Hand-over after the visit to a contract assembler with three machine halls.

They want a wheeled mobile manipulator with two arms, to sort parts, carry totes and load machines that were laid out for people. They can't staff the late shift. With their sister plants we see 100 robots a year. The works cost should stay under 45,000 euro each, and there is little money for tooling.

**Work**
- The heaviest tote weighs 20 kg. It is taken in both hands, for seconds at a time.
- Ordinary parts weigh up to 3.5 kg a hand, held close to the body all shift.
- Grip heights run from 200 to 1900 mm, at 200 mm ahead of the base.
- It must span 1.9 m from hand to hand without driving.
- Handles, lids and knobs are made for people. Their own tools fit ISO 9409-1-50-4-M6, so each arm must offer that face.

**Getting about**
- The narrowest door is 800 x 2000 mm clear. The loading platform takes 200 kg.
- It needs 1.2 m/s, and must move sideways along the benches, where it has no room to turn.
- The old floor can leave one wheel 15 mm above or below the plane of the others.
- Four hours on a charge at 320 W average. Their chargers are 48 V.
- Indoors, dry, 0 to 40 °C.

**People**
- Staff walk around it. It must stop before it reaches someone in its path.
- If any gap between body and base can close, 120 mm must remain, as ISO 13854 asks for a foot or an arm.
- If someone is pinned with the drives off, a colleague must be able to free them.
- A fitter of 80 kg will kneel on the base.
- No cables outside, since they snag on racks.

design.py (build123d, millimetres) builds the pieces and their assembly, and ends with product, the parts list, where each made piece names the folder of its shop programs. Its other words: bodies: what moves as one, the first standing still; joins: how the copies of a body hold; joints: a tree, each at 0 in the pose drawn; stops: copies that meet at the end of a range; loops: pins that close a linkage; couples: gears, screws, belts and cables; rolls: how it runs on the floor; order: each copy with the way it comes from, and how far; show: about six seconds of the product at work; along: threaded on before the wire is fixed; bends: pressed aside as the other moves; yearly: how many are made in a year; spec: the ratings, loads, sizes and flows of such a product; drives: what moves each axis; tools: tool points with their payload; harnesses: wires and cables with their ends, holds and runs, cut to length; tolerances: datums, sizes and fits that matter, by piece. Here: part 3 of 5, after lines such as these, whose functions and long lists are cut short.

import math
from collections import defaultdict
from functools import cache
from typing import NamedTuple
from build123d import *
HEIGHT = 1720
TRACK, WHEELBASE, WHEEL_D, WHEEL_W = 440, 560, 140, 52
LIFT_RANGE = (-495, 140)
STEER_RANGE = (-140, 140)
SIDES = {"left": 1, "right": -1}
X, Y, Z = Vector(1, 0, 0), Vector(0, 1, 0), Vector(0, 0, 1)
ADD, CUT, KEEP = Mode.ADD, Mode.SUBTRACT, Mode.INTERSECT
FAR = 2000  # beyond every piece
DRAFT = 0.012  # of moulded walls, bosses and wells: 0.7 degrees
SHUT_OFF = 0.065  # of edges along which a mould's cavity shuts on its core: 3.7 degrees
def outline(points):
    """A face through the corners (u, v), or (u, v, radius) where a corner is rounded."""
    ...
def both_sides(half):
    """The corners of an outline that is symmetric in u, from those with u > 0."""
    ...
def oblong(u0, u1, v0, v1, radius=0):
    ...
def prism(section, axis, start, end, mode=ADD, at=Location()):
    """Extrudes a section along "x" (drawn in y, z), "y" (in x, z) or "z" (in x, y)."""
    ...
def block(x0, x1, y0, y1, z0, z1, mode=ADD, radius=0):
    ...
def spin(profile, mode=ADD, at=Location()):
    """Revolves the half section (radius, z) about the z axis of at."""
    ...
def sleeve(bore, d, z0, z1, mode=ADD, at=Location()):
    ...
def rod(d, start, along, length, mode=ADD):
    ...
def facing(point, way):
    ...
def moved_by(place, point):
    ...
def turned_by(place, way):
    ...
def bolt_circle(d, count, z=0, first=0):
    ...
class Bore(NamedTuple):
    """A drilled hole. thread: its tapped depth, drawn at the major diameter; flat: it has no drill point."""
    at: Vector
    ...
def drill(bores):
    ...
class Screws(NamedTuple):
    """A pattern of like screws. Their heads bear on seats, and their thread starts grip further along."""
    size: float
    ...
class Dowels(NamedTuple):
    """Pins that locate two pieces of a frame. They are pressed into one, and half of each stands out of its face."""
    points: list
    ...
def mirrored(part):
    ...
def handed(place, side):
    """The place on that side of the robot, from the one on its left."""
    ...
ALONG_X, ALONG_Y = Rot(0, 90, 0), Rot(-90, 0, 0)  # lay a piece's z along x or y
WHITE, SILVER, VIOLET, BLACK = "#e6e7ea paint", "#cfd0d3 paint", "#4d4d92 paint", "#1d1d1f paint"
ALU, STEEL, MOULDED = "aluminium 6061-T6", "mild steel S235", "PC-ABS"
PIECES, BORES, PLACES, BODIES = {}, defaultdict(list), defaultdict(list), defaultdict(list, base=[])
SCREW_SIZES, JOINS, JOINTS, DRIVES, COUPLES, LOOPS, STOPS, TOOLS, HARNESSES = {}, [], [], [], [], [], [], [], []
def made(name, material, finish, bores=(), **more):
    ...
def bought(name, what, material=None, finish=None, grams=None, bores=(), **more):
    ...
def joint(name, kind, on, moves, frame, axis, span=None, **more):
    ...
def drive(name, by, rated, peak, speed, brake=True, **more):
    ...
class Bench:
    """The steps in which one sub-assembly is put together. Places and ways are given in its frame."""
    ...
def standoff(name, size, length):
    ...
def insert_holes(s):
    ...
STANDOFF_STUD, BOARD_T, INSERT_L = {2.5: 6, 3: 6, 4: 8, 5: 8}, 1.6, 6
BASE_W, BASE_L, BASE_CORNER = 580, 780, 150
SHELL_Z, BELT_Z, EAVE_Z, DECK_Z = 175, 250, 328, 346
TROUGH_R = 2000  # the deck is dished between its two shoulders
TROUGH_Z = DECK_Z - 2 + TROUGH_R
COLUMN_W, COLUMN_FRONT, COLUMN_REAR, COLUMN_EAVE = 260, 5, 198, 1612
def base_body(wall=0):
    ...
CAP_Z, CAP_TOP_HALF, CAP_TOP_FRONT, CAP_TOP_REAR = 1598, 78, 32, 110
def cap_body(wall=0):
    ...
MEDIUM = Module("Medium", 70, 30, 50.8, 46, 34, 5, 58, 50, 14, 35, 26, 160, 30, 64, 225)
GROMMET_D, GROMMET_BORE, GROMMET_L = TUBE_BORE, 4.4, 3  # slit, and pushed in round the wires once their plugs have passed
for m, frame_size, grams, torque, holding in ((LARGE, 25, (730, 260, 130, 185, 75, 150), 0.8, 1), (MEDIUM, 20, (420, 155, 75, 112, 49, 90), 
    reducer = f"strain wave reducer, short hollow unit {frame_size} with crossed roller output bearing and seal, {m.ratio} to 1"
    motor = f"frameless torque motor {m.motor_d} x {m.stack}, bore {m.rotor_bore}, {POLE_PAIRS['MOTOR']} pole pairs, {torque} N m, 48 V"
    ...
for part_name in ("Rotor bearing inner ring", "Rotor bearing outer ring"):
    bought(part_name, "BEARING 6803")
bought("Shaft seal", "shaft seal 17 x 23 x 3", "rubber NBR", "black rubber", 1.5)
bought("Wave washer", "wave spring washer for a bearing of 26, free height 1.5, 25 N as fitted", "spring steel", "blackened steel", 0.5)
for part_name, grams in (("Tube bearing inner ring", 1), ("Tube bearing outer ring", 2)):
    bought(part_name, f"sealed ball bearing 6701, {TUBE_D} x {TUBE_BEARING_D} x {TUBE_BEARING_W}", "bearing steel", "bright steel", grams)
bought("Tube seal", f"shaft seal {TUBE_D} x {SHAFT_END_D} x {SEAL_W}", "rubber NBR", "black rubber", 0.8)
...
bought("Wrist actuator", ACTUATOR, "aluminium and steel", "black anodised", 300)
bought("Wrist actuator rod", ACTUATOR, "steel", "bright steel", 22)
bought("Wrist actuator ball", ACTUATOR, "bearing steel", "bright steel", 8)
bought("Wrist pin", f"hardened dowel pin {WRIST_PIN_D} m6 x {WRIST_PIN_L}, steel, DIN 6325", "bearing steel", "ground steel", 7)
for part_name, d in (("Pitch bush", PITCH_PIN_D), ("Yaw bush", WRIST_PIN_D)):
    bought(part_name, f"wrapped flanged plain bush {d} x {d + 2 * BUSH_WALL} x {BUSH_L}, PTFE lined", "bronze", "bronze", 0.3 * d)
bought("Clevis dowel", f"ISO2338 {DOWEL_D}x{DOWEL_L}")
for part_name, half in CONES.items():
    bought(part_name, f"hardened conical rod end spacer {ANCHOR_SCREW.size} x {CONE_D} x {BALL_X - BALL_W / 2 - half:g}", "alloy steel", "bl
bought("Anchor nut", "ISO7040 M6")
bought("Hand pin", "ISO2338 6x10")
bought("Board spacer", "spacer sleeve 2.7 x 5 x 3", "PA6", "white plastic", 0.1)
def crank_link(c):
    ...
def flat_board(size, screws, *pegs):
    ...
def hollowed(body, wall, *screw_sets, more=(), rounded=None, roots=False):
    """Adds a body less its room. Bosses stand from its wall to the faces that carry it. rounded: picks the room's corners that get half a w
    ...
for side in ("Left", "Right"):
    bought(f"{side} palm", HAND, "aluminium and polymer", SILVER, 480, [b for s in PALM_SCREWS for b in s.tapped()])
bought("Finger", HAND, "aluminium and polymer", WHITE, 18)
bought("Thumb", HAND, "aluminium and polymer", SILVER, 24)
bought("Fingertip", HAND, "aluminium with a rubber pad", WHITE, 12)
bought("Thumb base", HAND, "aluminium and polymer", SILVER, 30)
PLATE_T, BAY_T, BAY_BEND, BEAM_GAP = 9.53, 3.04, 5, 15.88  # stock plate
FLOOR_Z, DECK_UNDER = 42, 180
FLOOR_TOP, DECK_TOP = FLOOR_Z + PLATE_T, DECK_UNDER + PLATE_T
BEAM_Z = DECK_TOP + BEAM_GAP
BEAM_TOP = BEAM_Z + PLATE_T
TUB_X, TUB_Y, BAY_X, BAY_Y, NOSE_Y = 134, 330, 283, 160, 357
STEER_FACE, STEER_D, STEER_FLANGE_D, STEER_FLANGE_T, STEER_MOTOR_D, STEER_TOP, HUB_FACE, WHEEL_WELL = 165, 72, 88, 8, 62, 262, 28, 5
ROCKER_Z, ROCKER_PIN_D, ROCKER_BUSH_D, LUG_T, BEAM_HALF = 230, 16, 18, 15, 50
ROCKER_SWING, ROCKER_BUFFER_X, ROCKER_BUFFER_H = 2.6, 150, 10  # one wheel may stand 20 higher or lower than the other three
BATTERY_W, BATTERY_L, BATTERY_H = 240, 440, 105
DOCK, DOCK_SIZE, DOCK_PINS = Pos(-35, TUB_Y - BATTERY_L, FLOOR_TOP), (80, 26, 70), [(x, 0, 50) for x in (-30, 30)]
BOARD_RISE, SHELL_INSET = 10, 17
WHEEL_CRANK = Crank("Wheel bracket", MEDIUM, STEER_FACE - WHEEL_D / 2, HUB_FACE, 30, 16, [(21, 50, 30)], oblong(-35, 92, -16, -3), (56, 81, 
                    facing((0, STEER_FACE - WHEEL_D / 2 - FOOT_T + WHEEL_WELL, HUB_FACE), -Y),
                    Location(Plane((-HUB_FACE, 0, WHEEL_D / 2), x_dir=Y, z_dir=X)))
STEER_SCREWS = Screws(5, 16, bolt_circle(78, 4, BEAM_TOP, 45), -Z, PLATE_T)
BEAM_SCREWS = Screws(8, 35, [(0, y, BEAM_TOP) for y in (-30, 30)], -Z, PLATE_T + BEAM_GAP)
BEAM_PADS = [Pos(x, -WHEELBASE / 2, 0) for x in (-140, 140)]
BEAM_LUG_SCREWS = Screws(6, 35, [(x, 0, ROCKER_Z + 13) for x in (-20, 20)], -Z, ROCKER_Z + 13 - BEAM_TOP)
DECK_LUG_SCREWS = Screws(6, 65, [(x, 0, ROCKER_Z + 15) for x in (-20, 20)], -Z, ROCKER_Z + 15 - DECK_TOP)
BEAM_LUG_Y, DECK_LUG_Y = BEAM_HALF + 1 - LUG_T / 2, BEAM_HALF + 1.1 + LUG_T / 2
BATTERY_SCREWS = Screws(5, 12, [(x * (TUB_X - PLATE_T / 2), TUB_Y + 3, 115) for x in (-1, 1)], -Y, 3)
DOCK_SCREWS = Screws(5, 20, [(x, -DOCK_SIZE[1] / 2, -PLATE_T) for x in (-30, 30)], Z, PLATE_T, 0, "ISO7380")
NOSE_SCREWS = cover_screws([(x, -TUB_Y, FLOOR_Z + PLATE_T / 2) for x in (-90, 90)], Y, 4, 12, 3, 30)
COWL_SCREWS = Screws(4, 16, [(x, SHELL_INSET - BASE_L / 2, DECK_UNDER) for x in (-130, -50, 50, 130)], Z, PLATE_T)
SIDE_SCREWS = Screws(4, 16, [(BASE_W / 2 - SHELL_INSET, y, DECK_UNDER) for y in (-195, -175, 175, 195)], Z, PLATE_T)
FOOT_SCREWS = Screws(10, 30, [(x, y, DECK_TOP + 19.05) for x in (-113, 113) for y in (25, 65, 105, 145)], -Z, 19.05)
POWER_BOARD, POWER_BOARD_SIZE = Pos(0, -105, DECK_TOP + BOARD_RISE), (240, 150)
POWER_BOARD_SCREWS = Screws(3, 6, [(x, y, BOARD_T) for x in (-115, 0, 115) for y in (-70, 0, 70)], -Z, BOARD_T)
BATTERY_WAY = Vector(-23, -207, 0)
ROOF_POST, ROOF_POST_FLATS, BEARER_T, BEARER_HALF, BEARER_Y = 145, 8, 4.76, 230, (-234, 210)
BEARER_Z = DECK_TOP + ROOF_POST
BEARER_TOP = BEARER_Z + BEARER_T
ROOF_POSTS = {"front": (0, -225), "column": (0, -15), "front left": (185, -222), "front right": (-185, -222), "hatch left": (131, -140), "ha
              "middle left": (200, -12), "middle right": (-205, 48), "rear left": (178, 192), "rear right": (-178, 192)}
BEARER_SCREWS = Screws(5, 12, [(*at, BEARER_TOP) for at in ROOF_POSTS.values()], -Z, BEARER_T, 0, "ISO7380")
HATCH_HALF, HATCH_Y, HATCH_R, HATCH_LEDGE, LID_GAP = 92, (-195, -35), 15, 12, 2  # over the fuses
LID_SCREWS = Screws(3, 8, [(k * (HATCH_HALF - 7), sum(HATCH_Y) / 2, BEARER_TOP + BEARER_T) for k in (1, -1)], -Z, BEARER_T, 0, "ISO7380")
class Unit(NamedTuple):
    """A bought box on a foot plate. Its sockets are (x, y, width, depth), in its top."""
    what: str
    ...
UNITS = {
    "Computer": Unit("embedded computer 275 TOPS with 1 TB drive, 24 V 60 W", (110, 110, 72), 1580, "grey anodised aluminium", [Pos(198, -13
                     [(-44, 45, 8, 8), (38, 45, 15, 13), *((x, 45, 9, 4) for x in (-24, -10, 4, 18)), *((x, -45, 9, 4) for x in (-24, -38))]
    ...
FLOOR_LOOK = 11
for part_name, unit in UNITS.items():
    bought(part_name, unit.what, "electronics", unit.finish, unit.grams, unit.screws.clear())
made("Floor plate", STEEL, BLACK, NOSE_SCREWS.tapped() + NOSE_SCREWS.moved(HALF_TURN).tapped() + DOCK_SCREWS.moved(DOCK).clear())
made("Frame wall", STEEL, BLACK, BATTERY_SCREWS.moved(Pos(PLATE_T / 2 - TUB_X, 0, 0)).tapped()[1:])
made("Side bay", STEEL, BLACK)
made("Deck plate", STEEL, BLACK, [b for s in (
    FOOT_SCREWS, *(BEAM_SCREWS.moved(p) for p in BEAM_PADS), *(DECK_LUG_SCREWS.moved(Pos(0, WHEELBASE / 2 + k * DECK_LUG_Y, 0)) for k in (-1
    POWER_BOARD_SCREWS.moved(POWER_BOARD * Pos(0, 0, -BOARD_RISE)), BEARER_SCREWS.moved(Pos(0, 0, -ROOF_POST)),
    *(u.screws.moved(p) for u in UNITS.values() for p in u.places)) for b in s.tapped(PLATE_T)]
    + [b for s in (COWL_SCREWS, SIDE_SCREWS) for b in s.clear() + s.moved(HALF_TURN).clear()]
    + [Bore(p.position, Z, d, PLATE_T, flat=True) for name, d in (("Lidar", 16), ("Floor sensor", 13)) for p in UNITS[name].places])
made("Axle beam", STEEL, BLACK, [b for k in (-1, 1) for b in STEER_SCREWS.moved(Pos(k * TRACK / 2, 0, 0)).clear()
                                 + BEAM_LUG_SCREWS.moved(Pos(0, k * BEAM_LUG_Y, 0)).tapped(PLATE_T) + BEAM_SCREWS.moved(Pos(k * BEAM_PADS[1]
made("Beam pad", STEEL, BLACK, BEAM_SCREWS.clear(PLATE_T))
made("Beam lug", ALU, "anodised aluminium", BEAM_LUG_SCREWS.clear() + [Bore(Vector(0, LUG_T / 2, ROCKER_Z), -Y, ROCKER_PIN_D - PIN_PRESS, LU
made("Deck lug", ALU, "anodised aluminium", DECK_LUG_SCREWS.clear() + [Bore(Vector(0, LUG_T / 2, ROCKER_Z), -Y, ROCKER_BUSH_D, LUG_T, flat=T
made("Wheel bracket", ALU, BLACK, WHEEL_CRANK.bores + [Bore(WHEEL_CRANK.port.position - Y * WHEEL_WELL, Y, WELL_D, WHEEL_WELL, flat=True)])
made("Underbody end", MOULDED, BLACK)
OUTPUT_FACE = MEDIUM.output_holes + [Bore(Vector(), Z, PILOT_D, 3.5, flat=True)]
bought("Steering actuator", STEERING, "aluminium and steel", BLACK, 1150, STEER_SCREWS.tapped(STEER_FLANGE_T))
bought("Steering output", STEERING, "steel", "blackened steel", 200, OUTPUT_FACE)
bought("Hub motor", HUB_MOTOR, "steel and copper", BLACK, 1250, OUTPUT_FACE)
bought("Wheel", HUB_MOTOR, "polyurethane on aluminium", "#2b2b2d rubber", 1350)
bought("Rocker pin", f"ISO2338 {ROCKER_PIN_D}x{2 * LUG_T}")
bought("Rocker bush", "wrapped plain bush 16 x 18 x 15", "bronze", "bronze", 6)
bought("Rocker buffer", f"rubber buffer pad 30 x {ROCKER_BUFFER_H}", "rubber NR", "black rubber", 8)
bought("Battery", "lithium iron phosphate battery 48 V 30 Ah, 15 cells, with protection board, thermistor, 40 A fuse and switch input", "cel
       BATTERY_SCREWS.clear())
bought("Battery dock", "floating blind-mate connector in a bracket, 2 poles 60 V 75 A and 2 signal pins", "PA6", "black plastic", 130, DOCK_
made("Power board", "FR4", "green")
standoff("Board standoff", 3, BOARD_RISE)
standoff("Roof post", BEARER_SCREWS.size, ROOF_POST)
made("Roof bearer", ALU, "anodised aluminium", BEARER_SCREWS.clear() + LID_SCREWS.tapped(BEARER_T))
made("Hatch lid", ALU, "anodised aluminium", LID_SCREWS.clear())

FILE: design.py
def make_side_bay():
    outer, x, y = BAY_BEND + BAY_T, BAY_X - BAY_T, BAY_Y - BAY_T
    with BuildPart() as bay:
        prism([(TUB_X, -BAY_Y), (BAY_X, -BAY_Y, outer), (BAY_X, BAY_Y, outer), (TUB_X, BAY_Y), (TUB_X, y), (x, y, BAY_BEND), (x, -y, BAY_BEND), (TUB_X, -y)], "z", FLOOR_TOP, DECK_UNDER)
    return bay.part


def make_deck_plate():
    with BuildPart() as plate:
        block(6 - BASE_W / 2, BASE_W / 2 - 6, 6 - BASE_L / 2, BASE_L / 2 - 6, DECK_UNDER, DECK_TOP, radius=BASE_CORNER - 6)
        with GridLocations(TRACK, WHEELBASE, 2, 2):
            Hole(STEER_FLANGE_D / 2 + 3, FAR)
        rod(44, BATTERY_WAY, Z, DECK_TOP, CUT)
        drill(BORES["Deck plate"])
    return plate.part


def hatch(less=0):
    return oblong(less - HATCH_HALF, HATCH_HALF - less, HATCH_Y[0] + less, HATCH_Y[1] - less, HATCH_R)


def make_roof_bearer():
    (front, rear), beside = BEARER_Y, COLUMN_W / 2 + 6
    section = both_sides([(BEARER_HALF, front, 45), (BEARER_HALF, rear, 10), (beside, rear, 10), (beside, COLUMN_FRONT - 5, 8)])
    return plate("Roof bearer", section, "z", BEARER_Z, BEARER_T, hatch(HATCH_LEDGE))


def make_hatch_lid(): return plate("Hatch lid", hatch(LID_GAP), "z", BEARER_TOP, BEARER_T, disc(10, 0, HATCH_Y[0] + 25))  # with a hole to hook it out by


def make_axle_beam():
    with BuildPart() as beam:
        with BuildSketch(Plane.XY.offset(BEAM_Z)):
            SlotCenterToCenter(TRACK, 2 * BEAM_HALF)
            with GridLocations(TRACK, 0, 2, 1):
                Circle(STEER_MOTOR_D / 2 + 0.25, mode=CUT)
        extrude(amount=PLATE_T)
        drill(BORES["Axle beam"])
    return beam.part


def make_beam_pad():
    with BuildPart() as pad:
        block(-20, 20, -45, 45, DECK_TOP, BEAM_Z, radius=5)
        drill(BORES["Beam pad"])
    return pad.part


def rocker_lug(name, screws):
    top = screws.seats[0][2]
    with BuildPart() as lug:
        prism(both_sides([(29, top - screws.grip), (29, top, 3)]), "y", -LUG_T / 2, LUG_T / 2)
        drill(BORES[name])
    return lug.part


def make_beam_lug(): return rocker_lug("Beam lug", BEAM_LUG_SCREWS)
def make_deck_lug(): return rocker_lug("Deck lug", DECK_LUG_SCREWS)
def make_wheel_bracket(): return crank_link(WHEEL_CRANK)
def make_power_board(): return flat_board(POWER_BOARD_SIZE, POWER_BOARD_SCREWS)


def make_steering_actuator():
    with BuildPart() as case:
        under = BEAM_Z - STEER_FLANGE_T
        spin([(26.05, STEER_FACE + 2), (STEER_D / 2, STEER_FACE + 2), (STEER_D / 2, under), (STEER_FLANGE_D / 2, under), (STEER_FLANGE_D / 2, BEAM_Z), (STEER_MOTOR_D / 2, BEAM_Z),
              (STEER_MOTOR_D / 2, STEER_TOP, 3), (GROMMET_D / 2, STEER_TOP), (GROMMET_D / 2, STEER_FACE + 14.05), (26.05, STEER_FACE + 14.05)])
        drill(BORES["Steering actuator"])
    return case.part


def make_steering_output():
    with BuildPart() as output:
        sleeve(GROMMET_D, 52, 0, 14)
        drill(OUTPUT_FACE)
    return output.part


def make_hub_motor():
    with BuildPart() as stator:
        spin([(0, 0), (24, 0), (24, 8), (46, 8), (46, 44), (0, 44)])
        drill(OUTPUT_FACE)
    return stator.part


def make_wheel():
    r, z0, z1 = WHEEL_D / 2, HUB_FACE - WHEEL_W / 2, HUB_FACE + WHEEL_W / 2
    with BuildPart() as wheel:
        spin([(24.05, z0 + 2), (54, z0 + 2), (56, z0), (r, z0, 7), (r, z1, 7), (57, z1), (55, z1 - 4), (52, z1 - 4), (50, z1 + 1, 2), (0, z1 + 2),
              (0, 44.1), (46.3, 44.1), (46.3, 7.9), (24.05, 7.9)])
    return wheel.part


def make_battery():
    with BuildPart() as pack:
        prism(oblong(-BATTERY_W / 2, BATTERY_W / 2, FLOOR_TOP, FLOOR_TOP + BATTERY_H, 6), "y", TUB_Y - BATTERY_L, TUB_Y)
        prism(oblong(-TUB_X, TUB_X, 100, 130, 4), "y", TUB_Y, TUB_Y + 3)
        prism(oblong(-55, 55, TUB_Y, TUB_Y + 19, 6), "z", 140, 150)  # handle
        block(-45, 45, TUB_Y, TUB_Y + 13, 140, 150, CUT)
        for p in DOCK_PINS:
            rod(8.4, moved_by(DOCK, p), Y, 17, CUT)
        prism(stadium(-20.3, 20.3, 16.6, DOCK_PINS[0][2]), "y", 0, 10.5, CUT, DOCK)
        drill(BORES["Battery"])
    return pack.part


def make_battery_dock():
    wide, deep, high = DOCK_SIZE
    with BuildPart() as dock:
        block(-wide / 2, wide / 2, -deep, 0, 0, high, radius=3)
        prism(stadium(-20, 20, 16, DOCK_PINS[0][2]), "y", 0, 10)  # shroud of the contacts
        for p in DOCK_PINS:
            spin([(0, 0), (4, 0), (4, 11), (1.5, 16), (0, 16)], at=facing(p, Y))
        drill(BORES["Battery dock"])
    return dock.part


def make_unit(name):
    unit = UNITS.get(name, LIMIT_SWITCH)
    w, d, h = unit.size
    with BuildPart() as box:
        block(-w / 2, w / 2, -d / 2, d / 2, 0, h, radius=w / 2 - 1 if name == "Lidar" else 3)
        block(-0.3 * w, 0.3 * w, -d / 2 - 2.4 * unit.screw - 1, d / 2 + 2.4 * unit.screw + 1, 0, 3, radius=3)
        for x, y, wide, deep in unit.sockets:
            block(x - deep / 2 - 1, x + deep / 2 + 1, y - wide / 2 - 1, y + wide / 2 + 1, h, h + 1)
        if name in ("Computer", "Converter"):
            with Locations((0, 0 if name == "Computer" else 10, h)), GridLocations(6, 0, round(w / 6) - 2, 1):
                Box(3, 66, 16, mode=CUT)  # cooling fins
        if name == "Floor sensor":
            lean = math.tan(math.radians(FLOOR_LOOK))
            prism([(w / 2 - 0.5, h - 13), (w / 2, h - 13), (w / 2, h), (w / 2 - 0.5 - 13 * lean, h)], "y", -d / 2, d / 2, CUT)  # optical face
        drill(BORES[name])
    return box.part


def make_insert(size):
    with BuildPart() as insert:
        sleeve(size, size + 1, -INSERT_L, 0)
    return insert.part


def underbody_edge(y):
    """The height of its upper edge, under the lidar's slot. It rises under the shell, so that the mould shuts off on a leaning face"""
    return 163 + SHUT_OFF * (y + NOSE_Y)


def underbody(wall=0):
    rim, floor, half = 24 - TUB_Y + wall, FLOOR_Z - BASE_WALL + wall, TUB_X + 5.5 - wall
    with BuildPart() as body:
        prism([(rim, floor - DRAFT * (rim + TUB_Y)), (wall / 3 - TUB_Y - 7, floor + DRAFT * 6), (wall - NOSE_Y, 68 + wall / 3, 11 - wall),
               *((y, underbody_edge(y) + wall) for y in (wall - NOSE_Y, rim))], "x", -150, 150)
        prism(both_sides([(half, wall - NOSE_Y - 0.5, 20 - wall), (half + DRAFT * NOSE_Y, 0)]), "z", 0, DECK_UNDER, KEEP)
    return body.part

def make_underbody_end():
    with BuildPart() as end:
        hollowed(underbody, BASE_WALL, NOSE_SCREWS, rounded=lambda edge: edge.center().Z < DECK_UNDER - 15 and edge.center().Y < 26 - TUB_Y)
        prism(oblong(-112, 112, 76, 142, 12), "y", -NOSE_Y - 1, 0.8 - NOSE_Y, CUT)
        drill(NOSE_SCREWS.clear())
    return end.part


# ---------------------------------------------------------------- base shells
# Shells and deck panel are thermoformed and routed. Cooling air comes in between the deck plate and the shells, and leaves through the column's slots.
BASE_WALL, DECK_PANEL_T, GLUE_LINE, COWL_Y = 3, 2.5, 0.1, BASE_L / 2 - BASE_CORNER - 1
ROUTED_R, FORMED_GAP, ROOF_SEAM = 3.5, 0.2, 0.8  # formed walls and edges stray more than moulded ones
SKIRT = both_sides([(140, 108, 16), (152, SHELL_Z, 6), (COWL_Y, SHELL_Z), (COWL_Y, SHELL_Z + 10)])
LAMP_Z, LAMP_H, LAMP_HALF, WINDOW_T, SONAR_Y, SONAR_HOLE, CORNER_ANGLE = 237, 30, 99, 2.2, 199, 20, 46
CORNER = Pos(BASE_W / 2 - BASE_CORNER, BASE_CORNER - BASE_L / 2, LAMP_Z) * Rot(0, 0, CORNER_ANGLE)  # -y points out through the lamp
CORNERS = [turn * place for turn in (Location(), HALF_TURN) for place in (CORNER, handed(CORNER, "right") * Rot(0, 180, 0))]
LAMP_LENSES = [(-42, 93, 11), (-92, -52, 19)]  # light bar and headlamp: from, to, height
SONARS = [turn * Pos(BASE_W / 2, y, LAMP_Z) for turn in (Location(), HALF_TURN) for y in (-SONAR_Y, SONAR_Y)]
CONTROL_FRONT, CONTROL_REAR = 114, 242
COLUMN_NOTCH = both_sides([(COLUMN_W / 2 + 0.5, COLUMN_FRONT - 0.5, ROUTED_R), (COLUMN_W / 2 + 0.5, CONTROL_FRONT - 12), (COLUMN_W / 2 + 2.5, CONTROL_FRONT - 2, 10),
                           (COLUMN_W / 2 + 2.5, CONTROL_REAR + 0.5, ROUTED_R)])
MAGNET_D, MAGNET_HOLE = 15, 15.6  # under the deck panel
MAGNETS = [Pos(0, y, TROUGH_Z) * Rot(0, k * 1.7, 0) * Pos(0, 0, -TROUGH_R - BASE_WALL) for k in (-1, 1) for y in (-212, -18)]  # on the roof's underside
ROOF_HOLES = [tuple(place.position)[:2] for place in MAGNETS[:2]] + [ROOF_POSTS["front"], ROOF_POSTS["column"]]  # for the magnets, and for two screw heads on the seam
STRIP_W, ROOF_STRIPS = 12, {"Inner roof strip": (5, -190, -5), "Middle roof strip": (8, -190, 190), "Outer roof strip": (12, -185, 185)}  # height, from y, to y
made("Front cowl", MOULDED, WHITE)
made("Rear cowl", MOULDED, WHITE)
made("Left side shell", MOULDED, WHITE)
made("Right side shell", MOULDED, WHITE)
made("Deck panel", MOULDED, VIOLET)
made("Shell block", "PA12", "white plastic")
bought("Panel magnet", f"neodymium disc magnet {MAGNET_D} x {BASE_WALL}, 30 N", "neodymium", "nickel", 4)
bought("Magnet keeper", "steel keeper disc 27 x 1.5", "steel", "zinc steel", 7)
for part_name, (high, y0, y1) in ROOF_STRIPS.items():
    bought(part_name, f"self-adhesive firm sponge rubber strip {STRIP_W} x {high}, {y1 - y0} long", "rubber EPDM", "black rubber", round(0.0007 * STRIP_W * high * (y1 - y0)))
made("Corner window", "PA12", BLACK)
bought("Corner lamp", "flexible LED light bar with headlamp, 24 V 3 W", "PVC", "white plastic", 25)
bought("Ultrasonic sensor", "ultrasonic distance sensor 24 V, 3 m, CAN", "electronics", "black plastic", 18)


def stadium(u0, u1, high, v=0):
    return oblong(u0, u1, v - high / 2, v + high / 2, high / 2 - 0.1)


def corner_band(u0, u1, high, deep, proud):
    """A strip of the corner's wall, from deep under its skin to proud above it."""
    with BuildPart() as band:
        sleeve(2 * (BASE_CORNER - deep), 2 * (BASE_CORNER + proud), -LAMP_H, LAMP_H)
        prism(stadium(u0, u1, high), "y", -200, -50, KEEP)
    return band.part


def base_shell(*zone):
    hollowed(base_body, BASE_WALL)
    block(*zone, 0, 400, KEEP)
    prism(COLUMN_NOTCH, "z", 200, 400, CUT)


LAMP_OPENING = stadium(3 - LAMP_HALF, LAMP_HALF - 3, LAMP_H - 6)


def cowl(turn, y0, y1):
    with BuildPart() as shell:
        base_shell(-300, 300, y0, y1)
        for place in CORNERS[:2]:
            prism(LAMP_OPENING, "y", -200, -50, CUT, turn * place)
    return shell.part


@cache
def make_left_side_shell():
    with BuildPart() as shell:
        base_shell(ROOF_SEAM / 2, 300, -COWL_Y, COWL_Y)
        prism(SKIRT, "x", BASE_W / 2 - BASE_WALL, BASE_W / 2)
        for opening in (hatch(), *(disc(MAGNET_HOLE, *at) for at in ROOF_HOLES)):
            prism(opening, "z", 200, 400, CUT)
        for place in SONARS[:2]:
            rod(SONAR_HOLE, place.position, -X, 2 * BASE_WALL, CUT)
    return shell.part


def make_front_cowl(): return cowl(Location(), -400, -COWL_Y - SEAM)
def make_rear_cowl(): return cowl(HALF_TURN, COWL_Y + SEAM, 400)
def make_right_side_shell(): return mirrored(make_left_side_shell())


def make_shell_block():
    wall = SHELL_INSET - BASE_WALL - GLUE_LINE
    with BuildPart() as fixing:
        prism([(-6, 0), (wall, 0), (wall, 28), (wall - 3, 28), (6, 10), (-6, 10)], "y", -9, 9)
        drill(insert_holes(SIDE_SCREWS._replace(seats=[Z * -PLATE_T])))
    return fixing.part


def make_roof_strip(name):
    """It lies where the dished roof just meets its outer edge, and is drawn as the roof squeezes it."""
    high, y0, y1 = ROOF_STRIPS[name]
    edge = math.sqrt((TROUGH_R + BASE_WALL) ** 2 - (TROUGH_Z - BEARER_TOP - high) ** 2)
    with BuildPart() as strip:
        block(edge - STRIP_W, edge, y0, y1, BEARER_TOP, BEARER_TOP + high + 1)
        rod(2 * (TROUGH_R + BASE_WALL), (0, y0, TROUGH_Z), Y, y1 - y0, CUT)
    return strip.part


DECK_PANEL_LAY, DECK_PANEL_REAR = 30, COLUMN_FRONT - 1  # its outline is laid on from so many degrees ahead
DECK_PANEL_EDGE = both_sides([(13, -210, ROUTED_R), (20, -212, 3), (119, -212, 58), (101, 205)])  # with a finger notch


def deck_panel_body(skin):
    """What the panel lies on, with the ramp that turns its rear edge up to the column."""
    rear, rise = DECK_PANEL_REAR - skin * math.sqrt(2), DECK_Z + 6
    with BuildPart() as body:
        add(base_body(-FORMED_GAP - skin))
        prism([(rear - 20, rise - 20), (rear + 40, rise - 20), (rear + 40, rise + 10), (rear + 10, rise + 10)], "x", -150, 150)
    return body.part


def make_deck_panel():
    with BuildPart() as panel:
        add(deck_panel_body(DECK_PANEL_T))
        prism(DECK_PANEL_EDGE, "z", 280, 500, KEEP, Rot(DECK_PANEL_LAY, 0, 0))
        block(-150, 150, -400, DECK_PANEL_REAR, 240, 400, KEEP)
        add(deck_panel_body(0), mode=CUT)
    return panel.part


def make_corner_window():
    with BuildPart() as window:
        add(corner_band(-LAMP_HALF, LAMP_HALF, LAMP_H, -FORMED_GAP, WINDOW_T))
        for u0, u1, high in LAMP_LENSES:
            prism(stadium(u0 - 0.2, u1 + 0.2, high + 0.4), "y", -200, -50, CUT)
    return window.part


def make_corner_lamp():
    with BuildPart() as lamp:
        add(corner_band(3.5 - LAMP_HALF, LAMP_HALF - 3.5, LAMP_H - 7, 6, 0))
        for lens in LAMP_LENSES:
            add(corner_band(*lens, 3, WINDOW_T + 0.4))
        for u in (-81, -63):
            way = Vector(u, -math.sqrt(BASE_CORNER ** 2 - u ** 2)) / BASE_CORNER
            sleeve(10, 13, WINDOW_T - 0.6, 5, CUT, facing(way * BASE_CORNER, way))  # the headlamp's two lenses
    return lamp.part


def make_ultrasonic_sensor():
    with BuildPart() as sensor:
        rod(19.6, X * -16, X, 16)
        prism(stadium(-23, 23, 29), "x", 0, 2.5)
        for y in (-10, 10):
            sleeve(13, 16, 1.5, 3, CUT, Pos(0, y, 0) * ALONG_X)
    return sensor.part


def wheel_module(name, place, carrier):
    bench = Bench(name + " module", name + " fork", place)
    bench.case, output = bench.step([bench.copy("Steering actuator", body=carrier), bench.copy("Steering output", WHEEL_CRANK.place * WHEEL_CRANK.foot)])
    fork = bench.on(bench.body, place * WHEEL_CRANK.place)
    unit = dowelled_link(name + " bracket unit", fork.body, fork.frame, WHEEL_CRANK.name, MEDIUM, Location(), WHEEL_CRANK.foot)
    bench.bracket = unit.link
    fork.mount(unit, -Y, 20)
    bench.bracket_on = fork.screw(WHEEL_CRANK.foot_screws, travel=140)
    aside = Bench(name + " hub", bench.body, fork.frame)
    bench.motor, bench.tyre = aside.step([aside.copy("Hub motor"), aside.copy("Wheel", body=name + " wheel")])
    fork.mount(aside, Z, 60)
    bench.last = fork.screw(WHEEL_CRANK.cheek_screws)
    bench.grips = bench.on(carrier).grommet(Pos(0, 0, STEER_TOP), bench.case), fork.grommet(WHEEL_CRANK.port, bench.bracket, Z, 14)
    joint(name + " steer", "hinge", carrier, bench.body, place * Pos(0, 0, STEER_FACE + 8), Z, STEER_RANGE)
    joint(name + " wheel", "hinge", bench.body, name + " wheel", Pos(place.position + Z * WHEEL_D / 2), X)
    drive(name + " steer", (bench.case, output), 25, 50, 180, False)
    drive(name + " wheel", (bench.motor, bench.tyre), 7, 20, round(math.degrees(1500 / (WHEEL_D / 2))))
    WHEELS[name] = bench
    return bench


def board_on_standoffs(bench, piece, place, screws):
    here = bench.on(bench.body, bench.frame * place)
    here.step([here.copy("Board standoff", Pos(x, y, -BOARD_RISE)) for x, y, _ in screws.seats], Z, 10)
    here.put(piece, way=Z, travel=20)
    return here.screw(screws)


def tie_mounts(bench, host, places):
    """Sticks on saddles for cable ties. places: by name the point, the face's normal and the way of the cable."""
    for name, (at, normal, along) in places.items():
        place = Location(Plane(at, x_dir=along, z_dir=normal))
        TIES[name] = bench.put("Tie mount", place, normal, 10, join=(host, "glue")), bench.frame * place


def make_tie_mount():
    with BuildPart() as saddle:
        block(-6.25, 6.25, -6.25, 6.25, 0, 1.5, radius=2)
        block(-4, 4, -3, 3, 1.5, TIE_MOUNT_H)
        block(-2.5, 2.5, -3, 3, 1.5, 3.2, CUT)
    return saddle.part


def make_deck_grommet():
    with BuildPart() as grommet:
        spin([(19, DECK_UNDER - 1, 1), (22, DECK_UNDER - 1), (22, DECK_TOP), (24, DECK_TOP), (24, DECK_TOP + 2), (19, DECK_TOP + 2, 1.5)])
    return grommet.part


WHEELS, TIES, TIE_MOUNT_H = {}, {}, 4.5
DECK_TIES = {"rear left wheel": (147, 130, Y), "rear right wheel": (-160, 130, Y), "corner 3": (-133.5, 100, Y), "corner 4": (133.5, 100, Y),
             "corner 1": (100, -350, X), "corner 2": (-100, -350, -X), "lidar 1": (20, -205, -Y), "lidar 2": (150, 210, -X),
             "sonar 1": (235, -212, X), "sonar 2": (268, 100, Y), "sonar 3": (-262, 100, Y), "sonar 4": (-228, -190, -X), "panel rear": (-146, 175, -Y), "panel front": (-146, 30, -Y)}
bought("Tie mount", "self-adhesive cable tie mount 12.5 x 12.5", "ABS", "black plastic", 0.4)
bought("Deck grommet", "rubber grommet 44 x 38", "rubber EPDM", "black rubber", 6)


def build_chassis():
    bench = Bench("chassis", "base")
    floor = bench.put("Floor plate")  # the frame is MAG welded in a jig
    walls = [bench.put("Frame wall", Pos(k * (TUB_X - PLATE_T / 2), 0, 0), Z, join=(floor, "weld")) for k in (1, -1)]
    walls += [bench.put("Side bay", turn, Z, 140, join=(floor, "weld")) for turn in (Location(), HALF_TURN)]
    deck = bench.put("Deck plate", way=Z)
    JOINS.extend([deck, wall, "weld"] for wall in walls)
    bench.put("Battery dock", DOCK, -Y, 260)
    bench.screw(DOCK_SCREWS.moved(DOCK))
    for name, unit in UNITS.items():
        for place in unit.places:
            here = bench.on("base", place)
            here.put(name, way=Z, travel=20)
            here.screw(unit.screws)
    tie_mounts(bench, deck, {name: ((x, y, DECK_TOP), Z, along) for name, (x, y, along) in DECK_TIES.items()})
    bench.put("Deck grommet", Pos(BATTERY_WAY), Z, join=(deck, "press"))
    bench.step([bench.copy("Beam pad", place) for place in BEAM_PADS], Z)
    buffers = [bench.put("Rocker buffer", Pos(x, WHEELBASE / 2, DECK_TOP), Z, join=(deck, "glue")) for x in (-ROCKER_BUFFER_X, ROCKER_BUFFER_X)]
    for end, y, body in (("front", -WHEELBASE / 2, "base"), ("rear", WHEELBASE / 2, "rocker")):
        axle = Bench(end + " axle", body, Pos(0, y, 0))
        beam = axle.put("Axle beam")
        saddles = {f"{end} {side} fork": (sign * 150, -0.15 * y) for side, sign in SIDES.items()} | ({"corner 3 beam": (-110, 0), "corner 4 beam": (110, 0), "lidar 2 beam": (55, 0)} if y > 0 else {})
        tie_mounts(axle, beam, {name: ((*at, BEAM_TOP), Z, Y * math.copysign(1, y)) for name, at in saddles.items()})
        if body == "rocker":
            for k in (-1, 1):
                lug = axle.put("Beam lug", Pos(0, k * BEAM_LUG_Y, 0), Z)
                axle.screw(BEAM_LUG_SCREWS.moved(Pos(0, k * BEAM_LUG_Y, 0)))
                axle.put("Rocker pin", facing((0, k * (BEAM_LUG_Y - LUG_T / 2), ROCKER_Z), Y * k), Y * k, join=(lug, "press"))
        bench.mount(axle, Z)
        if body == "rocker":
            for k in (-1, 1):
                bearing = Bench(f"rocker bearing {k + 2}", "base", Pos(0, y + k * DECK_LUG_Y, 0))
                lug = bearing.put("Deck lug")
                bearing.put("Rocker bush", facing((0, -LUG_T / 2, ROCKER_Z), Y), Y, join=(lug, "press"))
                bench.mount(bearing, Y * k, 25)
                bench.screw(DECK_LUG_SCREWS.moved(bearing.frame))
            joint("rocker", "hinge", "base", body, Pos(0, y, ROCKER_Z), Y, (-ROCKER_SWING, ROCKER_SWING), holds_by="load")  # it swings only where the floor is uneven
            # The beam swings free for 2 degrees; at the end of the swing a buffer is squeezed by a sixth
            STOPS.extend({"joint": "rocker", "at": k * ROCKER_SWING, "between": [beam, buffer]} for k, buffer in zip((-1, 1), buffers))
        else:
            bench.screw(*(BEAM_SCREWS.moved(place) for place in BEAM_PADS))
        for side, sign in SIDES.items():
            place = Pos(sign * TRACK / 2, y, 0) * Rot(0, 0, 90 - 90 * sign)
            bench.mount(wheel_module(f"{end} {side}", place, body), -Z, 240)  # from below, with the frame on trestles
            bench.on(body, place).screw(STEER_SCREWS, travel=60)
    board_on_standoffs(bench, "Power board", POWER_BOARD, POWER_BOARD_SCREWS)
    bench.step([bench.copy("Roof post", Pos(*at, DECK_TOP)) for at in ROOF_POSTS.values()], Z, 15)
    bench.put("Battery", way=Y, travel=BATTERY_L + 60)
    bench.screw(BATTERY_SCREWS)
    return bench


def shell_blocks(bench, shell, screws, outward):
    for p in screws.seats:
        fixing = bench.put("Shell block", Location(Plane(p + Z * PLATE_T, x_dir=outward, z_dir=Z)), -outward, join=(shell, "glue"))
        bench.inserts(screws._replace(seats=[p]), fixing)


def close_base(robot):
    aside, keepers = Bench("roof bearer unit", "base"), []
    bearer = aside.put("Roof bearer")
    for name, (_, y0, y1) in ROOF_STRIPS.items():
        for place in (Location(), Pos(0, y0 + y1) * HALF_TURN):
            aside.put(name, place, Z, 20, join=(bearer, "glue"))
    robot.mount(aside, Z, 20, Y * -260)
    robot.screw(BEARER_SCREWS)
    robot.put("Hatch lid", way=Z)
    robot.screw(LID_SCREWS)
    for k, (turn, side, end) in enumerate(((Location(), "Left", "Front"), (HALF_TURN, "Right", "Rear"))):
        aside = Bench(f"{side} shell unit", "base")
        shell = aside.put(f"{side} side shell")
        shell_blocks(aside, shell, SIDE_SCREWS.moved(turn), turned_by(turn, X))
        for place in SONARS[2 * k:2 * k + 2]:
            aside.put("Ultrasonic sensor", place, turned_by(turn, X), join=(shell, "glue"))
        keepers += [aside.put("Magnet keeper", place * Rot(180, 0, 0), -Z, 20, join=(shell, "glue")) for place in MAGNETS[2 * k:2 * k + 2]]
        robot.mount(aside, Z, 14, turned_by(turn, X) * 300)
        robot.screw(SIDE_SCREWS.moved(turn))
        aside = Bench(f"{end} cowl unit", "base")
        shell = aside.put(f"{end} cowl")
        shell_blocks(aside, shell, COWL_SCREWS.moved(turn), turned_by(turn, -Y))
        for place in CORNERS[2 * k:2 * k + 2]:
            window = aside.put("Corner window", place, turned_by(place, -Y), 60, join=(shell, "glue"))
            aside.put("Corner lamp", place, turned_by(place, Y), 60, join=(window, "glue"))
        robot.mount(aside, turned_by(turn, -Y), 170)
        robot.screw(COWL_SCREWS.moved(turn))
        robot.put("Underbody end", turn, turned_by(turn, -Y), 90)
        robot.screw(NOSE_SCREWS.moved(turn))
    lid = Bench("deck panel unit", "base")
    panel = lid.put("Deck panel")
    for place, keeper in zip(MAGNETS, keepers):
        JOINS.append([lid.put("Panel magnet", place * Pos(0, 0, FORMED_GAP / 2), -Z, 20, join=(panel, "glue")), keeper, "magnet"])
    robot.mount(lid, Z, 120)


# ---------------------------------------------------------------- column and lift
THICK_T, BRACKET_T, THIN_T = 19.05, 12.7, 4.76  # stock plate
SPINE_Z, SPINE_TOP = DECK_TOP + THICK_T, CAP_Z - PLATE_T
SPINE_X, CHANNEL_X, RAIL_Y, WEB_Y, WEB_T, SKIN_T = 100, 37, 125, 180, 9, 2.4
SPINE_BACK = COLUMN_REAR - SKIN_T
SLOT_X, SLOT_PLUG_W = (80, 99), 18.4
CENTRE_FACE = [(SLOT_X[0] - 14, COLUMN_FRONT, 8), (SLOT_X[0], COLUMN_FRONT + 5, 2)]  # the centre cover's front, from its flat to the slot
SIDE_FACE = [(SLOT_X[1], COLUMN_FRONT + 3, 1), (SLOT_X[1] + 10, COLUMN_FRONT, 4), (COLUMN_W / 2, COLUMN_FRONT, 8), (COLUMN_W / 2, COLUMN_REAR, 8), (SEAM / 2, COLUMN_REAR)]  # a side cover's outside
RAIL_X, RAIL_Z, RAIL_L, RAIL_W, RAIL_PITCH, GUIDE_H, DATUM_H = 58, 470, 940, 20, 60, 30, 3  # each rail is pushed against a milled shoulder
CARRIAGE_X, CARRIAGE_Z, GUIDE_Z = 83, (1000, 1240), (1040, 1200)
CARRIAGE_REAR = RAIL_Y - GUIDE_H
CARRIAGE_FRONT = CARRIAGE_REAR - THICK_T
SCREW_Y, SCREW_D, SCREW_LEAD, NUT_Z, NUT_BLOCK_H, BUFFER_T, SUPPORT_H = 148, 20, 5, 1100, 36, 10, 26
THREAD_Z = (NUT_Z - 10 + LIFT_RANGE[0] - BUFFER_T, NUT_Z + 41 + LIFT_RANGE[1] + BUFFER_T)
COUPLING_Z, SERVO_Z, SERVO_L = THREAD_Z[1] + 42, THREAD_Z[1] + 100, 150
CHAIN_X, CHAIN_FIXED, CHAIN_MOVING, CHAIN_TOP = 113.5, (175, 900), (75, 1190), 1315  # y and z of its cable clamps; z of the arch's centre
CHAIN_LEAD = 50  # straight cable between the moving clamp and the first link
CHAIN_GRIP_D, SPINE_TIES = 10, {"trunk": (1, CHAIN_FIXED[0], (300, 550, 790)), "loom": (-1, 160, (380, 580, 810, 1040, 1270, 1440))}
CONTROL_T, CONTROL_GAP, CONTROL_BEND, CONTROL_Z, HOOD_TOP, BOX_TIES = 1.52, 0.5, 6, (325, 1050), 1330, (890, 780, 610, 420)
CAP_RECESS = [(132, 60), (132, 178), (92, 112), (92, 60)]
CAMERA = Pos(0, 14, 1677) * Rot(80, 0, 0)  # z looks out
BEZEL_FACE = Plane(Pos(0, 3, 1643) * Rot(71, 0, 0))
LIFT_AXIS = Pos(0, SCREW_Y, 0)
RAIL_SCREWS = Screws(5, 16, [(0, RAIL_Y - 9, RAIL_Z + 20 + k * RAIL_PITCH) for k in range(16)], Y, 9, 8.5)
GUIDE_SCREWS = Screws(5, 20, [(x, CARRIAGE_FRONT + 4, z) for x in (-16, 16) for z in (-18, 18)], Y, THICK_T - 4, 4)
GUIDES = [Pos(k * RAIL_X, 0, z) for k in (1, -1) for z in GUIDE_Z]
NUT_BLOCK_SCREWS = Screws(6, 30, [(x, CARRIAGE_FRONT, NUT_Z + z) for x in (-20, 20) for z in (9, 27)], Y, THICK_T)
NUT_SCREWS = Screws(6, 20, bolt_circle(47, 4, NUT_Z - 10, 45), Z, 10).moved(LIFT_AXIS)
SUPPORT_SCREWS = Screws(6, 45, [(x, WEB_Y - 37, SUPPORT_H / 2) for x in (-27, 27)], Y, 37)
SUPPORTS = {"Floating": Pos(0, 0, THREAD_Z[0] - SUPPORT_H), "Fixed": Pos(0, 0, THREAD_Z[1])}
SERVO_SCREWS = Screws(5, 16, bolt_circle(70, 4, SERVO_Z + 7, 45), -Z, 7).moved(LIFT_AXIS)
COUPLING_SCREWS = Screws(3, 12, [(10.5, SCREW_Y - 5, COUPLING_Z + z) for z in (8, 32)], Y, 5.5, 10)
SERVO_MOUNT_SCREWS = Screws(5, 16, [(x, WEB_Y + WEB_T, SERVO_Z - 17) for x in (-28, 28)], -Y, WEB_T)
SUPPORT_DOWELS = Dowels([(x, WEB_Y, SUPPORT_H / 2) for x in (-16, 16)], -Y)
SERVO_MOUNT_DOWELS = Dowels([(x, WEB_Y, SERVO_Z - 17) for x in (-19, 19)], -Y)
SPINE_PORTS = [(k * x, y) for k in (1, -1) for x, y in ((91, 134), (91, 186.5), (46, 186.5))]
SPINE_FOOT_SCREWS = Screws(8, 30, [(x, y, DECK_TOP + 9) for x, y in SPINE_PORTS], Z, THICK_T - 9, 9)
SPINE_TOP_SCREWS = Screws(8, 25, [(x, y, SPINE_TOP + PLATE_T) for x, y in SPINE_PORTS if y < 150], -Z, PLATE_T)
CENTRE_DOWELS = Dowels([(x, 11, SPINE_Z) for x in (-66, 66)], Z)  # with cap and top plate off, the centre cover lifts out
CENTRE_TOP_SCREWS = Screws(4, 20, [(x, 12, SPINE_TOP + PLATE_T) for x in (-66, 66)], -Z, PLATE_T)
SKIN_Z = (320, CAP_Z - SEAM)
SKIN_FLIP = Pos(0, 0, sum(SKIN_Z)) * Rot(0, 180, 0)
SKIN_SCREWS = Screws(4, 8, [(70, COLUMN_REAR, sum(SKIN_Z) / 2 + z) for z in (-570, -190, 190, 570)], -Y, SKIN_T, 0, "ISO7380")
CAP_SCREWS = cover_screws([(x, 150, SPINE_TOP + PLATE_T) for x in (-55, 55)], -Z, 4, 12, 5, 110)
CHAIN_SCREWS = [Screws(4, 10, [(x + 4, y + k, z - 12) for k in (-8, 8)], -X, 4) for x, (y, z) in ((SPINE_X, CHAIN_FIXED), (CARRIAGE_X + BRACKET_T, CHAIN_MOVING))]
CONTROL_POST = CONTROL_REAR - CONTROL_T - COLUMN_REAR
CONTROL_SCREWS = Screws(4, 6, [(x, CONTROL_REAR, sum(SKIN_Z) / 2 + z) for x in (-70, 70) for z in (-500, 0)], -Y, CONTROL_T, 0, "ISO7380")
HOOD_SCREWS = Screws(4, 10, [(x, COLUMN_REAR + 3, sum(SKIN_Z) / 2 + 140) for x in (-70, 70)], -Y, 3, 60, draft=DRAFT)
PANEL_HOLES = {"Stop button": 22.3, "Push button": 19.2, "Guarded button": 19.2, "Arm button": 12.2, "Main switch": 19.2, "Charge socket": 24.2}
PANEL_PARTS = {"stop": ("Stop button", 1005), "reset": ("Push button", 955), "wheel release": ("Guarded button", 905), "lift raise": ("Guarded button", 855),
               "main": ("Main switch", 700), "charge": ("Charge socket", 520)}
PANEL_DEPTH, ARM_BUTTON_DEPTH = 24, 12
LIMIT_SWITCHES = [Location(Plane((-88, RAIL_Y, z), x_dir=X, z_dir=-Y)) for z in (GUIDE_Z[0] + LIFT_RANGE[0] - 36, GUIDE_Z[1] + LIFT_RANGE[1] + 36)]
LIMIT_SWITCH = Unit("inductive limit switch 24 V, range 4", (12, 20, 14), 10, "yellow plastic", LIMIT_SWITCHES, screw=3)  # a rail block passes its side at 2
THROUGH_SKIN = [Screws(4, 6, [(x, COLUMN_REAR, z) for x, _, z in s.seats], -Y, SKIN_T) for s in (CONTROL_SCREWS, HOOD_SCREWS)]

made("Column spine", "aluminium 6063-T6", "anodised aluminium",
     [b for k in (1, -1) for b in RAIL_SCREWS.moved(Pos(k * RAIL_X, 0, 0)).tapped(8)] + [b for p in SUPPORTS.values() for b in SUPPORT_SCREWS.moved(p).tapped(WEB_T)]
     + [b for pins in (SERVO_MOUNT_DOWELS, *map(SUPPORT_DOWELS.moved, SUPPORTS.values())) for b in pins.tight(WEB_T)]
     + SERVO_MOUNT_SCREWS.clear() + SPINE_FOOT_SCREWS.tapped() + SPINE_TOP_SCREWS.tapped() + CHAIN_SCREWS[0].tapped()
     + [b for s in (SKIN_SCREWS, SKIN_SCREWS.mirrored(), *THROUGH_SKIN) for b in s.tapped(4.6)] + [b for p in LIMIT_SWITCHES for b in LIMIT_SWITCH.screws.moved(p).tapped()])
made("Column foot", ALU, "anodised aluminium", FOOT_SCREWS.clear() + SPINE_FOOT_SCREWS.clear() + CENTRE_DOWELS.tight(THICK_T))
made("Column top plate", ALU, "black anodised", SPINE_TOP_SCREWS.clear() + CENTRE_TOP_SCREWS.clear() + CAP_SCREWS.tapped(PLATE_T))
made("Carriage plate", ALU, "black anodised", [b for p in GUIDES for b in GUIDE_SCREWS.moved(p).clear()] + NUT_BLOCK_SCREWS.clear())
made("Nut block", ALU, "anodised aluminium", NUT_BLOCK_SCREWS.tapped() + NUT_SCREWS.tapped())
made("Servo mount", ALU, "anodised aluminium", SERVO_SCREWS.tapped() + SERVO_MOUNT_SCREWS.tapped() + SERVO_MOUNT_DOWELS.sliding())
made("Centre cover", "aluminium 6063-T6", SILVER, CENTRE_DOWELS.free() + CENTRE_TOP_SCREWS.tapped())
made("Column side cover", "aluminium 6063-T6", WHITE, [Bore(Vector(70, COLUMN_REAR, sum(SKIN_Z) / 2 + z), -Y, 4.5, SKIN_T, flat=True) for z in (-570, -500, -190, -140, 0, 140, 190, 500, 570)])
made("Column cap", MOULDED, WHITE, [Bore(moved_by(CAMERA, Z * -5), turned_by(CAMERA, -Z), 20, 6, flat=True)]
     + [Bore(Vector(k * 114, 52, 1660), X * -k, 4, 16, flat=True) for k in (1, -1)])  # and a vent in each slope
made("Camera bezel", "PA12", WHITE)
made("Lower slot plug", "PA12", WHITE)
made("Upper slot plug", "PA12", WHITE)
made("Control box", "aluminium 5052-H32", VIOLET)
made("Control hood", "PA12", VIOLET)
RAIL = f"profile rail and carriage 20, standard, {RAIL_L} long, 17.8 kN, two carriages"
BALL_SCREW = f"ball screw and nut {SCREW_D} x {SCREW_LEAD}, thread {THREAD_Z[1] - THREAD_Z[0]} long, 15.2 kN"
LIFT_SERVO = "servo motor 60 mm, 48 V 400 W, 1.27 N m, with brake 1.5 N m, multi-turn encoder and terminated CAN driver that works down to half voltage, with torque-off and jog inputs"
bought("Lift rail", RAIL, "bearing steel", "ground steel", 2080, RAIL_SCREWS.clear())
bought("Rail block", RAIL, "bearing steel", "ground steel", 300, GUIDE_SCREWS.tapped(6))
bought("Ball screw", BALL_SCREW, "bearing steel", "bright steel", 1715,
       threads=[{"male": True, "d": SCREW_D, "pitch": SCREW_LEAD, "from": [0, SCREW_Y, THREAD_Z[0]], "to": [0, SCREW_Y, THREAD_Z[1]]}])
bought("Ball nut", BALL_SCREW, "bearing steel", "grey steel", 338, NUT_SCREWS.clear(),
       threads=[{"male": False, "d": SCREW_D, "pitch": SCREW_LEAD, "from": [0, SCREW_Y, NUT_Z - 10], "to": [0, SCREW_Y, NUT_Z + 41]}])
for kind, what in (("Fixed", "paired angular-contact bearings 7002 and lock nut"), ("Floating", "ball bearing 6002")):
    bought(f"{kind} bearing unit", f"screw support bearing unit 15 with {what}", "steel", "blackened steel", 480, SUPPORT_SCREWS.clear() + SUPPORT_DOWELS.sliding())
    bought(f"{kind} bearing sleeve", f"screw support bearing unit 15 with {what}", "bearing steel", "bright steel", 60)
bought("Lift servo", LIFT_SERVO, "aluminium, steel and copper", "black paint", 1650, SERVO_SCREWS.clear())
bought("Lift servo shaft", LIFT_SERVO, "steel", "bright steel", 90)
bought("Lift coupling", "clamping jaw coupling 30 x 40, bores 12 and 14, 12 N m", "aluminium", "aluminium", 60, COUPLING_SCREWS.clear() + COUPLING_SCREWS.tapped(12))
bought("Lift buffer", "rubber buffer ring 22 x 36 x 10", "rubber NR", "black rubber", 8)
bought("Limit switch", LIMIT_SWITCH.what, "electronics", LIMIT_SWITCH.finish, LIMIT_SWITCH.grams, LIMIT_SWITCH.screws.clear())
for part_name, screws in zip(("Fixed chain end", "Moving chain end"), CHAIN_SCREWS):
    bought(part_name, f"{part_name.lower()} bracket with strain relief clamp", "PA6", "black plastic", 12, screws.clear())
bought("Energy chain", "energy chain 16 x 19 inside, bend radius 50", "PA6", "black plastic", 110, flexible=True)
bought("Column camera", "USB dome camera 2 megapixel, 120 degrees, 5 V", "electronics", "black plastic", 45)
bought("Stop button", "emergency stop button 22 mm, 40 mm head, twist release, 2 NC, short body", "PA6", "red plastic", 40)
bought("Push button", "momentary push button 19 mm, 1 NO, 24 V 2 A", "stainless steel", "stainless steel", 22)
bought("Guarded button", "momentary push button 19 mm in a guard collar, 1 NO, 24 V 2 A", "PA6", "yellow plastic", 18)
bought("Arm button", "momentary push button 12 mm, short body with leads, 1 NO, 24 V 2 A", "PA6", "yellow plastic", 6)
bought("Main switch", "latching push switch 19 mm, 48 V 2 A", "stainless steel", "stainless steel", 25)
bought("Charge socket", "panel charging socket 24 mm, 2 poles, 60 V 20 A", "PA6", "black plastic", 22)

for part_name, hole in PANEL_HOLES.items():
    thread = {"d": round(hole), "pitch": 1, "from": [0, 0, -CONTROL_T], "to": [0, 0, -CONTROL_T - 4]}
    PIECES[part_name]["threads"] = [{"male": True, **thread}]
    bought(part_name + " nut", f"panel nut M{round(hole)} x 1", "brass", "nickel", 6, threads=[{"male": False, **thread}])
standoff("Control box standoff", 4, round(CONTROL_POST, 2))


def make_column_spine():
    datum = RAIL_X - RAIL_W / 2
    with BuildPart() as spine:
        prism(both_sides([(CHANNEL_X, WEB_Y, 1), (CHANNEL_X, RAIL_Y - DATUM_H, 2), (datum, RAIL_Y - DATUM_H), (datum, RAIL_Y), (SPINE_X, RAIL_Y, 2), (SPINE_X, SPINE_BACK, 2),
                          (CHANNEL_X, SPINE_BACK, 2), (CHANNEL_X, WEB_Y + WEB_T, 2)]), "z", SPINE_Z, SPINE_TOP)
        void = [(41.5, 133), (82, 133), (82, 143), (95.5, 143), (95.5, 177.5), (82, 177.5), (82, 191), (55, 191), (55, 177.5), (41.5, 177.5)]
        for k in (1, -1):
            prism([(k * x, y, 3) for x, y in void], "z", SPINE_Z, SPINE_TOP, CUT)
        drill(BORES["Column spine"])
    return spine.part


def plate(name, section, axis, start, thickness, *windows):
    with BuildPart() as part:
        prism(section, axis, start, start + thickness)
        for window in windows:
            prism(window, axis, start, start + thickness, CUT)
        drill(BORES[name])
    return part.part


def disc(d, u=0, v=0):
    with BuildSketch() as sketch:
        with Locations((u, v)):
            Circle(d / 2)
    return sketch.sketch


def make_column_foot(): return plate("Column foot", oblong(-126, 126, COLUMN_FRONT, COLUMN_REAR, 8), "z", DECK_TOP, THICK_T, oblong(-80, 80, 40, 100, 20))
def make_column_top_plate(): return plate("Column top plate", oblong(-98, 98, COLUMN_FRONT + 2, SPINE_BACK - 1, 4), "z", SPINE_TOP, PLATE_T, oblong(-70, 70, 35, 115, 15))
def make_carriage_plate(): return plate("Carriage plate", oblong(-CARRIAGE_X, CARRIAGE_X, *CARRIAGE_Z, 3), "y", CARRIAGE_FRONT, THICK_T, disc(50, 0, 1045), disc(50, 0, 1195))
def make_nut_block(): return plate("Nut block", both_sides([(30, CARRIAGE_REAR), (30, SCREW_Y + 26, 8)]), "z", NUT_Z, NUT_BLOCK_H, disc(36.6, 0, SCREW_Y))
def make_servo_mount(): return plate("Servo mount", oblong(-35, 35, SCREW_Y - 32, WEB_Y, 2), "z", SERVO_Z - 22, 22, disc(50, 0, SCREW_Y))


def make_centre_cover():
    y, x = COLUMN_FRONT, SLOT_X[0]
    return plate("Centre cover", both_sides([*CENTRE_FACE, (x, y + 16, 0.5), (x - SKIN_T, y + 16, 0.5), (x - SKIN_T, y + 11.5, 1), (61.5, y + 11.5, 3), (61.5, y + SKIN_T, 2)]),
                 "z", SPINE_Z, SPINE_TOP - SPINE_Z)


def make_column_side_cover():
    x, y, t, lip = COLUMN_W / 2, COLUMN_FRONT, SKIN_T, SLOT_X[1]
    section = [(lip, y + 14), *SIDE_FACE, (SEAM / 2, SPINE_BACK), (x - t, SPINE_BACK, 8 - t),
               (x - t, y + t, 8 - t), (lip + 10.4, y + t, 2), (lip + t, y + t + 2.4, 1), (lip + t, y + 14)]
    return plate("Column side cover", section, "z", SKIN_Z[0], SKIN_Z[1] - SKIN_Z[0])


def slot_plug(high):
    with BuildPart() as plug:
        block(-SLOT_PLUG_W / 2, SLOT_PLUG_W / 2, COLUMN_FRONT + 6, COLUMN_FRONT + 14, 0, high, radius=1)
    return plug.part


def make_lower_slot_plug(): return slot_plug(55)
def make_upper_slot_plug(): return slot_plug(15)


def rail_section(play):
    half = RAIL_W / 2 + play
    return both_sides([(half, RAIL_Y), (half, RAIL_Y - 6), (half - 2.7, RAIL_Y - 9), (half, RAIL_Y - 13), (half, RAIL_Y - 17.5 - play)])


def make_lift_rail(): return plate("Lift rail", rail_section(0), "z", RAIL_Z, RAIL_L)
def make_rail_block(): return plate("Rail block", oblong(-22, 22, CARRIAGE_REAR, RAIL_Y - 4.6, 1), "z", -38.75, 77.5, rail_section(0.02))


def make_ball_screw():
    low, high = THREAD_Z
    with BuildPart() as screw:
        spin([(0, low - SUPPORT_H), (7.5, low - SUPPORT_H), (7.5, low), (SCREW_D / 2, low), (SCREW_D / 2, high), (7.5, high), (7.5, high + 38), (6, high + 38),
              (6, COUPLING_Z + 16), (0, COUPLING_Z + 16)], at=LIFT_AXIS)
    return screw.part


def make_ball_nut():
    with BuildPart() as nut:
        spin([(SCREW_D / 2, NUT_Z - 10), (29, NUT_Z - 10), (29, NUT_Z), (17.98, NUT_Z), (17.98, NUT_Z + 41), (SCREW_D / 2, NUT_Z + 41)], at=LIFT_AXIS)
        block(-30, 30, SCREW_Y - 22, SCREW_Y + 22, 0, FAR, KEEP)
        drill(BORES["Ball nut"])
    return nut.part


def make_bearing_unit(name):
    with BuildPart() as unit:
        prism(both_sides([(19, SCREW_Y - 20, 3), (19, WEB_Y - 37), (35, WEB_Y - 37), (35, WEB_Y)]), "z", 0, SUPPORT_H)
        sleeve(0, 22.06, 0, SUPPORT_H, CUT, LIFT_AXIS)
        sleeve(0, 26.06, 3.98, SUPPORT_H - 3.98, CUT, LIFT_AXIS)
        drill(BORES[name])
    return unit.part


def make_bearing_sleeve(lock_nut):
    with BuildPart() as rings:
        sleeve(15, 21.9, 0, SUPPORT_H + lock_nut, at=LIFT_AXIS)
        sleeve(15, 26, 4, SUPPORT_H - 4, at=LIFT_AXIS)
    return rings.part


def make_lift_servo():
    with BuildPart() as motor:
        block(-30, 30, SCREW_Y - 30, SCREW_Y + 30, SERVO_Z, SERVO_Z + SERVO_L, radius=4)
        sleeve(0, 49.96, SERVO_Z - 3, SERVO_Z, at=LIFT_AXIS)
        sleeve(0, 14.06, SERVO_Z - 3, SERVO_Z + 40.05, CUT, LIFT_AXIS)
        for p in SERVO_SCREWS.seats:
            rod(15, p, Z, SERVO_L, CUT)
        drill(BORES["Lift servo"])
    return motor.part


def make_lift_servo_shaft():
    with BuildPart() as shaft:
        sleeve(0, 14, COUPLING_Z + 24, SERVO_Z + 40, at=LIFT_AXIS)
    return shaft.part


def make_lift_coupling():
    with BuildPart() as coupling:
        spin([(6, 0), (15, 0), (15, 16), (14, 16), (14, 24), (15, 24), (15, 40), (7, 40), (7, 22), (4, 22), (4, 16), (6, 16)], at=Pos(0, SCREW_Y, COUPLING_Z))
        for z in (COUPLING_Z, COUPLING_Z + 23):
            block(0, 16, SCREW_Y - 0.5, SCREW_Y + 0.5, z, z + 17, CUT)
        drill(BORES["Lift coupling"])
    return coupling.part


def make_energy_chain():
    (y0, z0), y1, z1 = CHAIN_FIXED, CHAIN_MOVING[0], CHAIN_MOVING[1] + CHAIN_LEAD
    r = (y0 - y1) / 2

    def arch(half, past):
        return [(y0 + half, z0 - past), (y0 + half, CHAIN_TOP + r + half, r + half - 0.1), (y1 - half, CHAIN_TOP + r + half, r + half - 0.1), (y1 - half, z1 - past),
                (y1 + half, z1 - past), (y1 + half, CHAIN_TOP + r - half, r - half - 0.1), (y0 - half, CHAIN_TOP + r - half, r - half - 0.1), (y0 - half, z0 - past)]

    with BuildPart() as chain:
        prism(arch(9.5, 0), "x", CHAIN_X - 11, CHAIN_X + 11)
        prism(arch(8, 1), "x", CHAIN_X - 9.5, CHAIN_X + 9.5, CUT)
    return chain.part


def chain_end(name, screws, y, z, lead=0):
    face = screws.seats[0][0] - screws.grip
    with BuildPart() as end:
        block(face, face + screws.grip, y - 13, y + 13, z - 18, z)
        block(face, CHAIN_X + 11, y - 13, y + 13, z - 6, z)
        block(face, CHAIN_X - 11, y - 5, y + 5, z, z + lead + 15)  # the first link pivots on this tongue
        rod(CHAIN_GRIP_D, (CHAIN_X, y, z - 6), Z, 6, CUT)
        block(CHAIN_X, CHAIN_X + 11, y - 2, y + 2, z - 6, z, CUT)
        drill(BORES[name])
    return end.part


def make_fixed_chain_end(): return chain_end("Fixed chain end", CHAIN_SCREWS[0], *CHAIN_FIXED)
def make_moving_chain_end(): return chain_end("Moving chain end", CHAIN_SCREWS[1], *CHAIN_MOVING, CHAIN_LEAD)


def make_column_cap():
    with BuildPart() as cap:
        hollowed(cap_body, 2.5, CAP_SCREWS, rounded=lambda edge: edge.center().Z > CAP_Z, roots=True)
        for k in (1, -1):
            add(prism([(k * x, y, 3) for x, y in CAP_RECESS], "z", COLUMN_EAVE + 8, HEIGHT, Mode.PRIVATE) - cap_body(1), mode=CUT)  # sunk panel in each slope
        drill(CAP_SCREWS.clear() + BORES["Column cap"])
    return cap.part


def make_camera_bezel():
    with BuildPart() as bezel:
        loft([BEZEL_FACE.offset(-deep) * outline(both_sides([(46 + flare, -flare, 6 + flare), (56 + flare, 64, 4)])) for deep, flare in ((0, 0), (1.5, 2.2), (13, 9))], ruled=True)
        sleeve(0, 48, -12, 0, at=CAMERA)
        add(cap_body(), mode=CUT)
        sleeve(0, 38.4, -20, 0, CUT, CAMERA)
        sleeve(0, 46.4, 0, 20, CUT, CAMERA)
    return bezel.part


def make_column_camera():
    with BuildPart() as camera:
        spin([(0, -22), (9, -22), (9, -4), (19, -4), (19, 0), (23, 0), (22, 11, 3), (13, 12), (12, 10), (9, 10), (6, 13, 4), (0, 13.5)])
    return camera.part


def make_control_box():
    inner, t = COLUMN_W / 2 + CONTROL_GAP, CONTROL_T
    with BuildPart() as box:
        prism(both_sides([(inner, CONTROL_REAR - t, CONTROL_BEND), (inner, CONTROL_FRONT), (inner + t, CONTROL_FRONT), (inner + t, CONTROL_REAR, CONTROL_BEND + t)]), "z", *CONTROL_Z)
        drill(CONTROL_SCREWS.clear() + [Bore(Vector(0, CONTROL_REAR, z), -Y, PANEL_HOLES[piece], t, flat=True) for piece, z in PANEL_PARTS.values()])
    return box.part
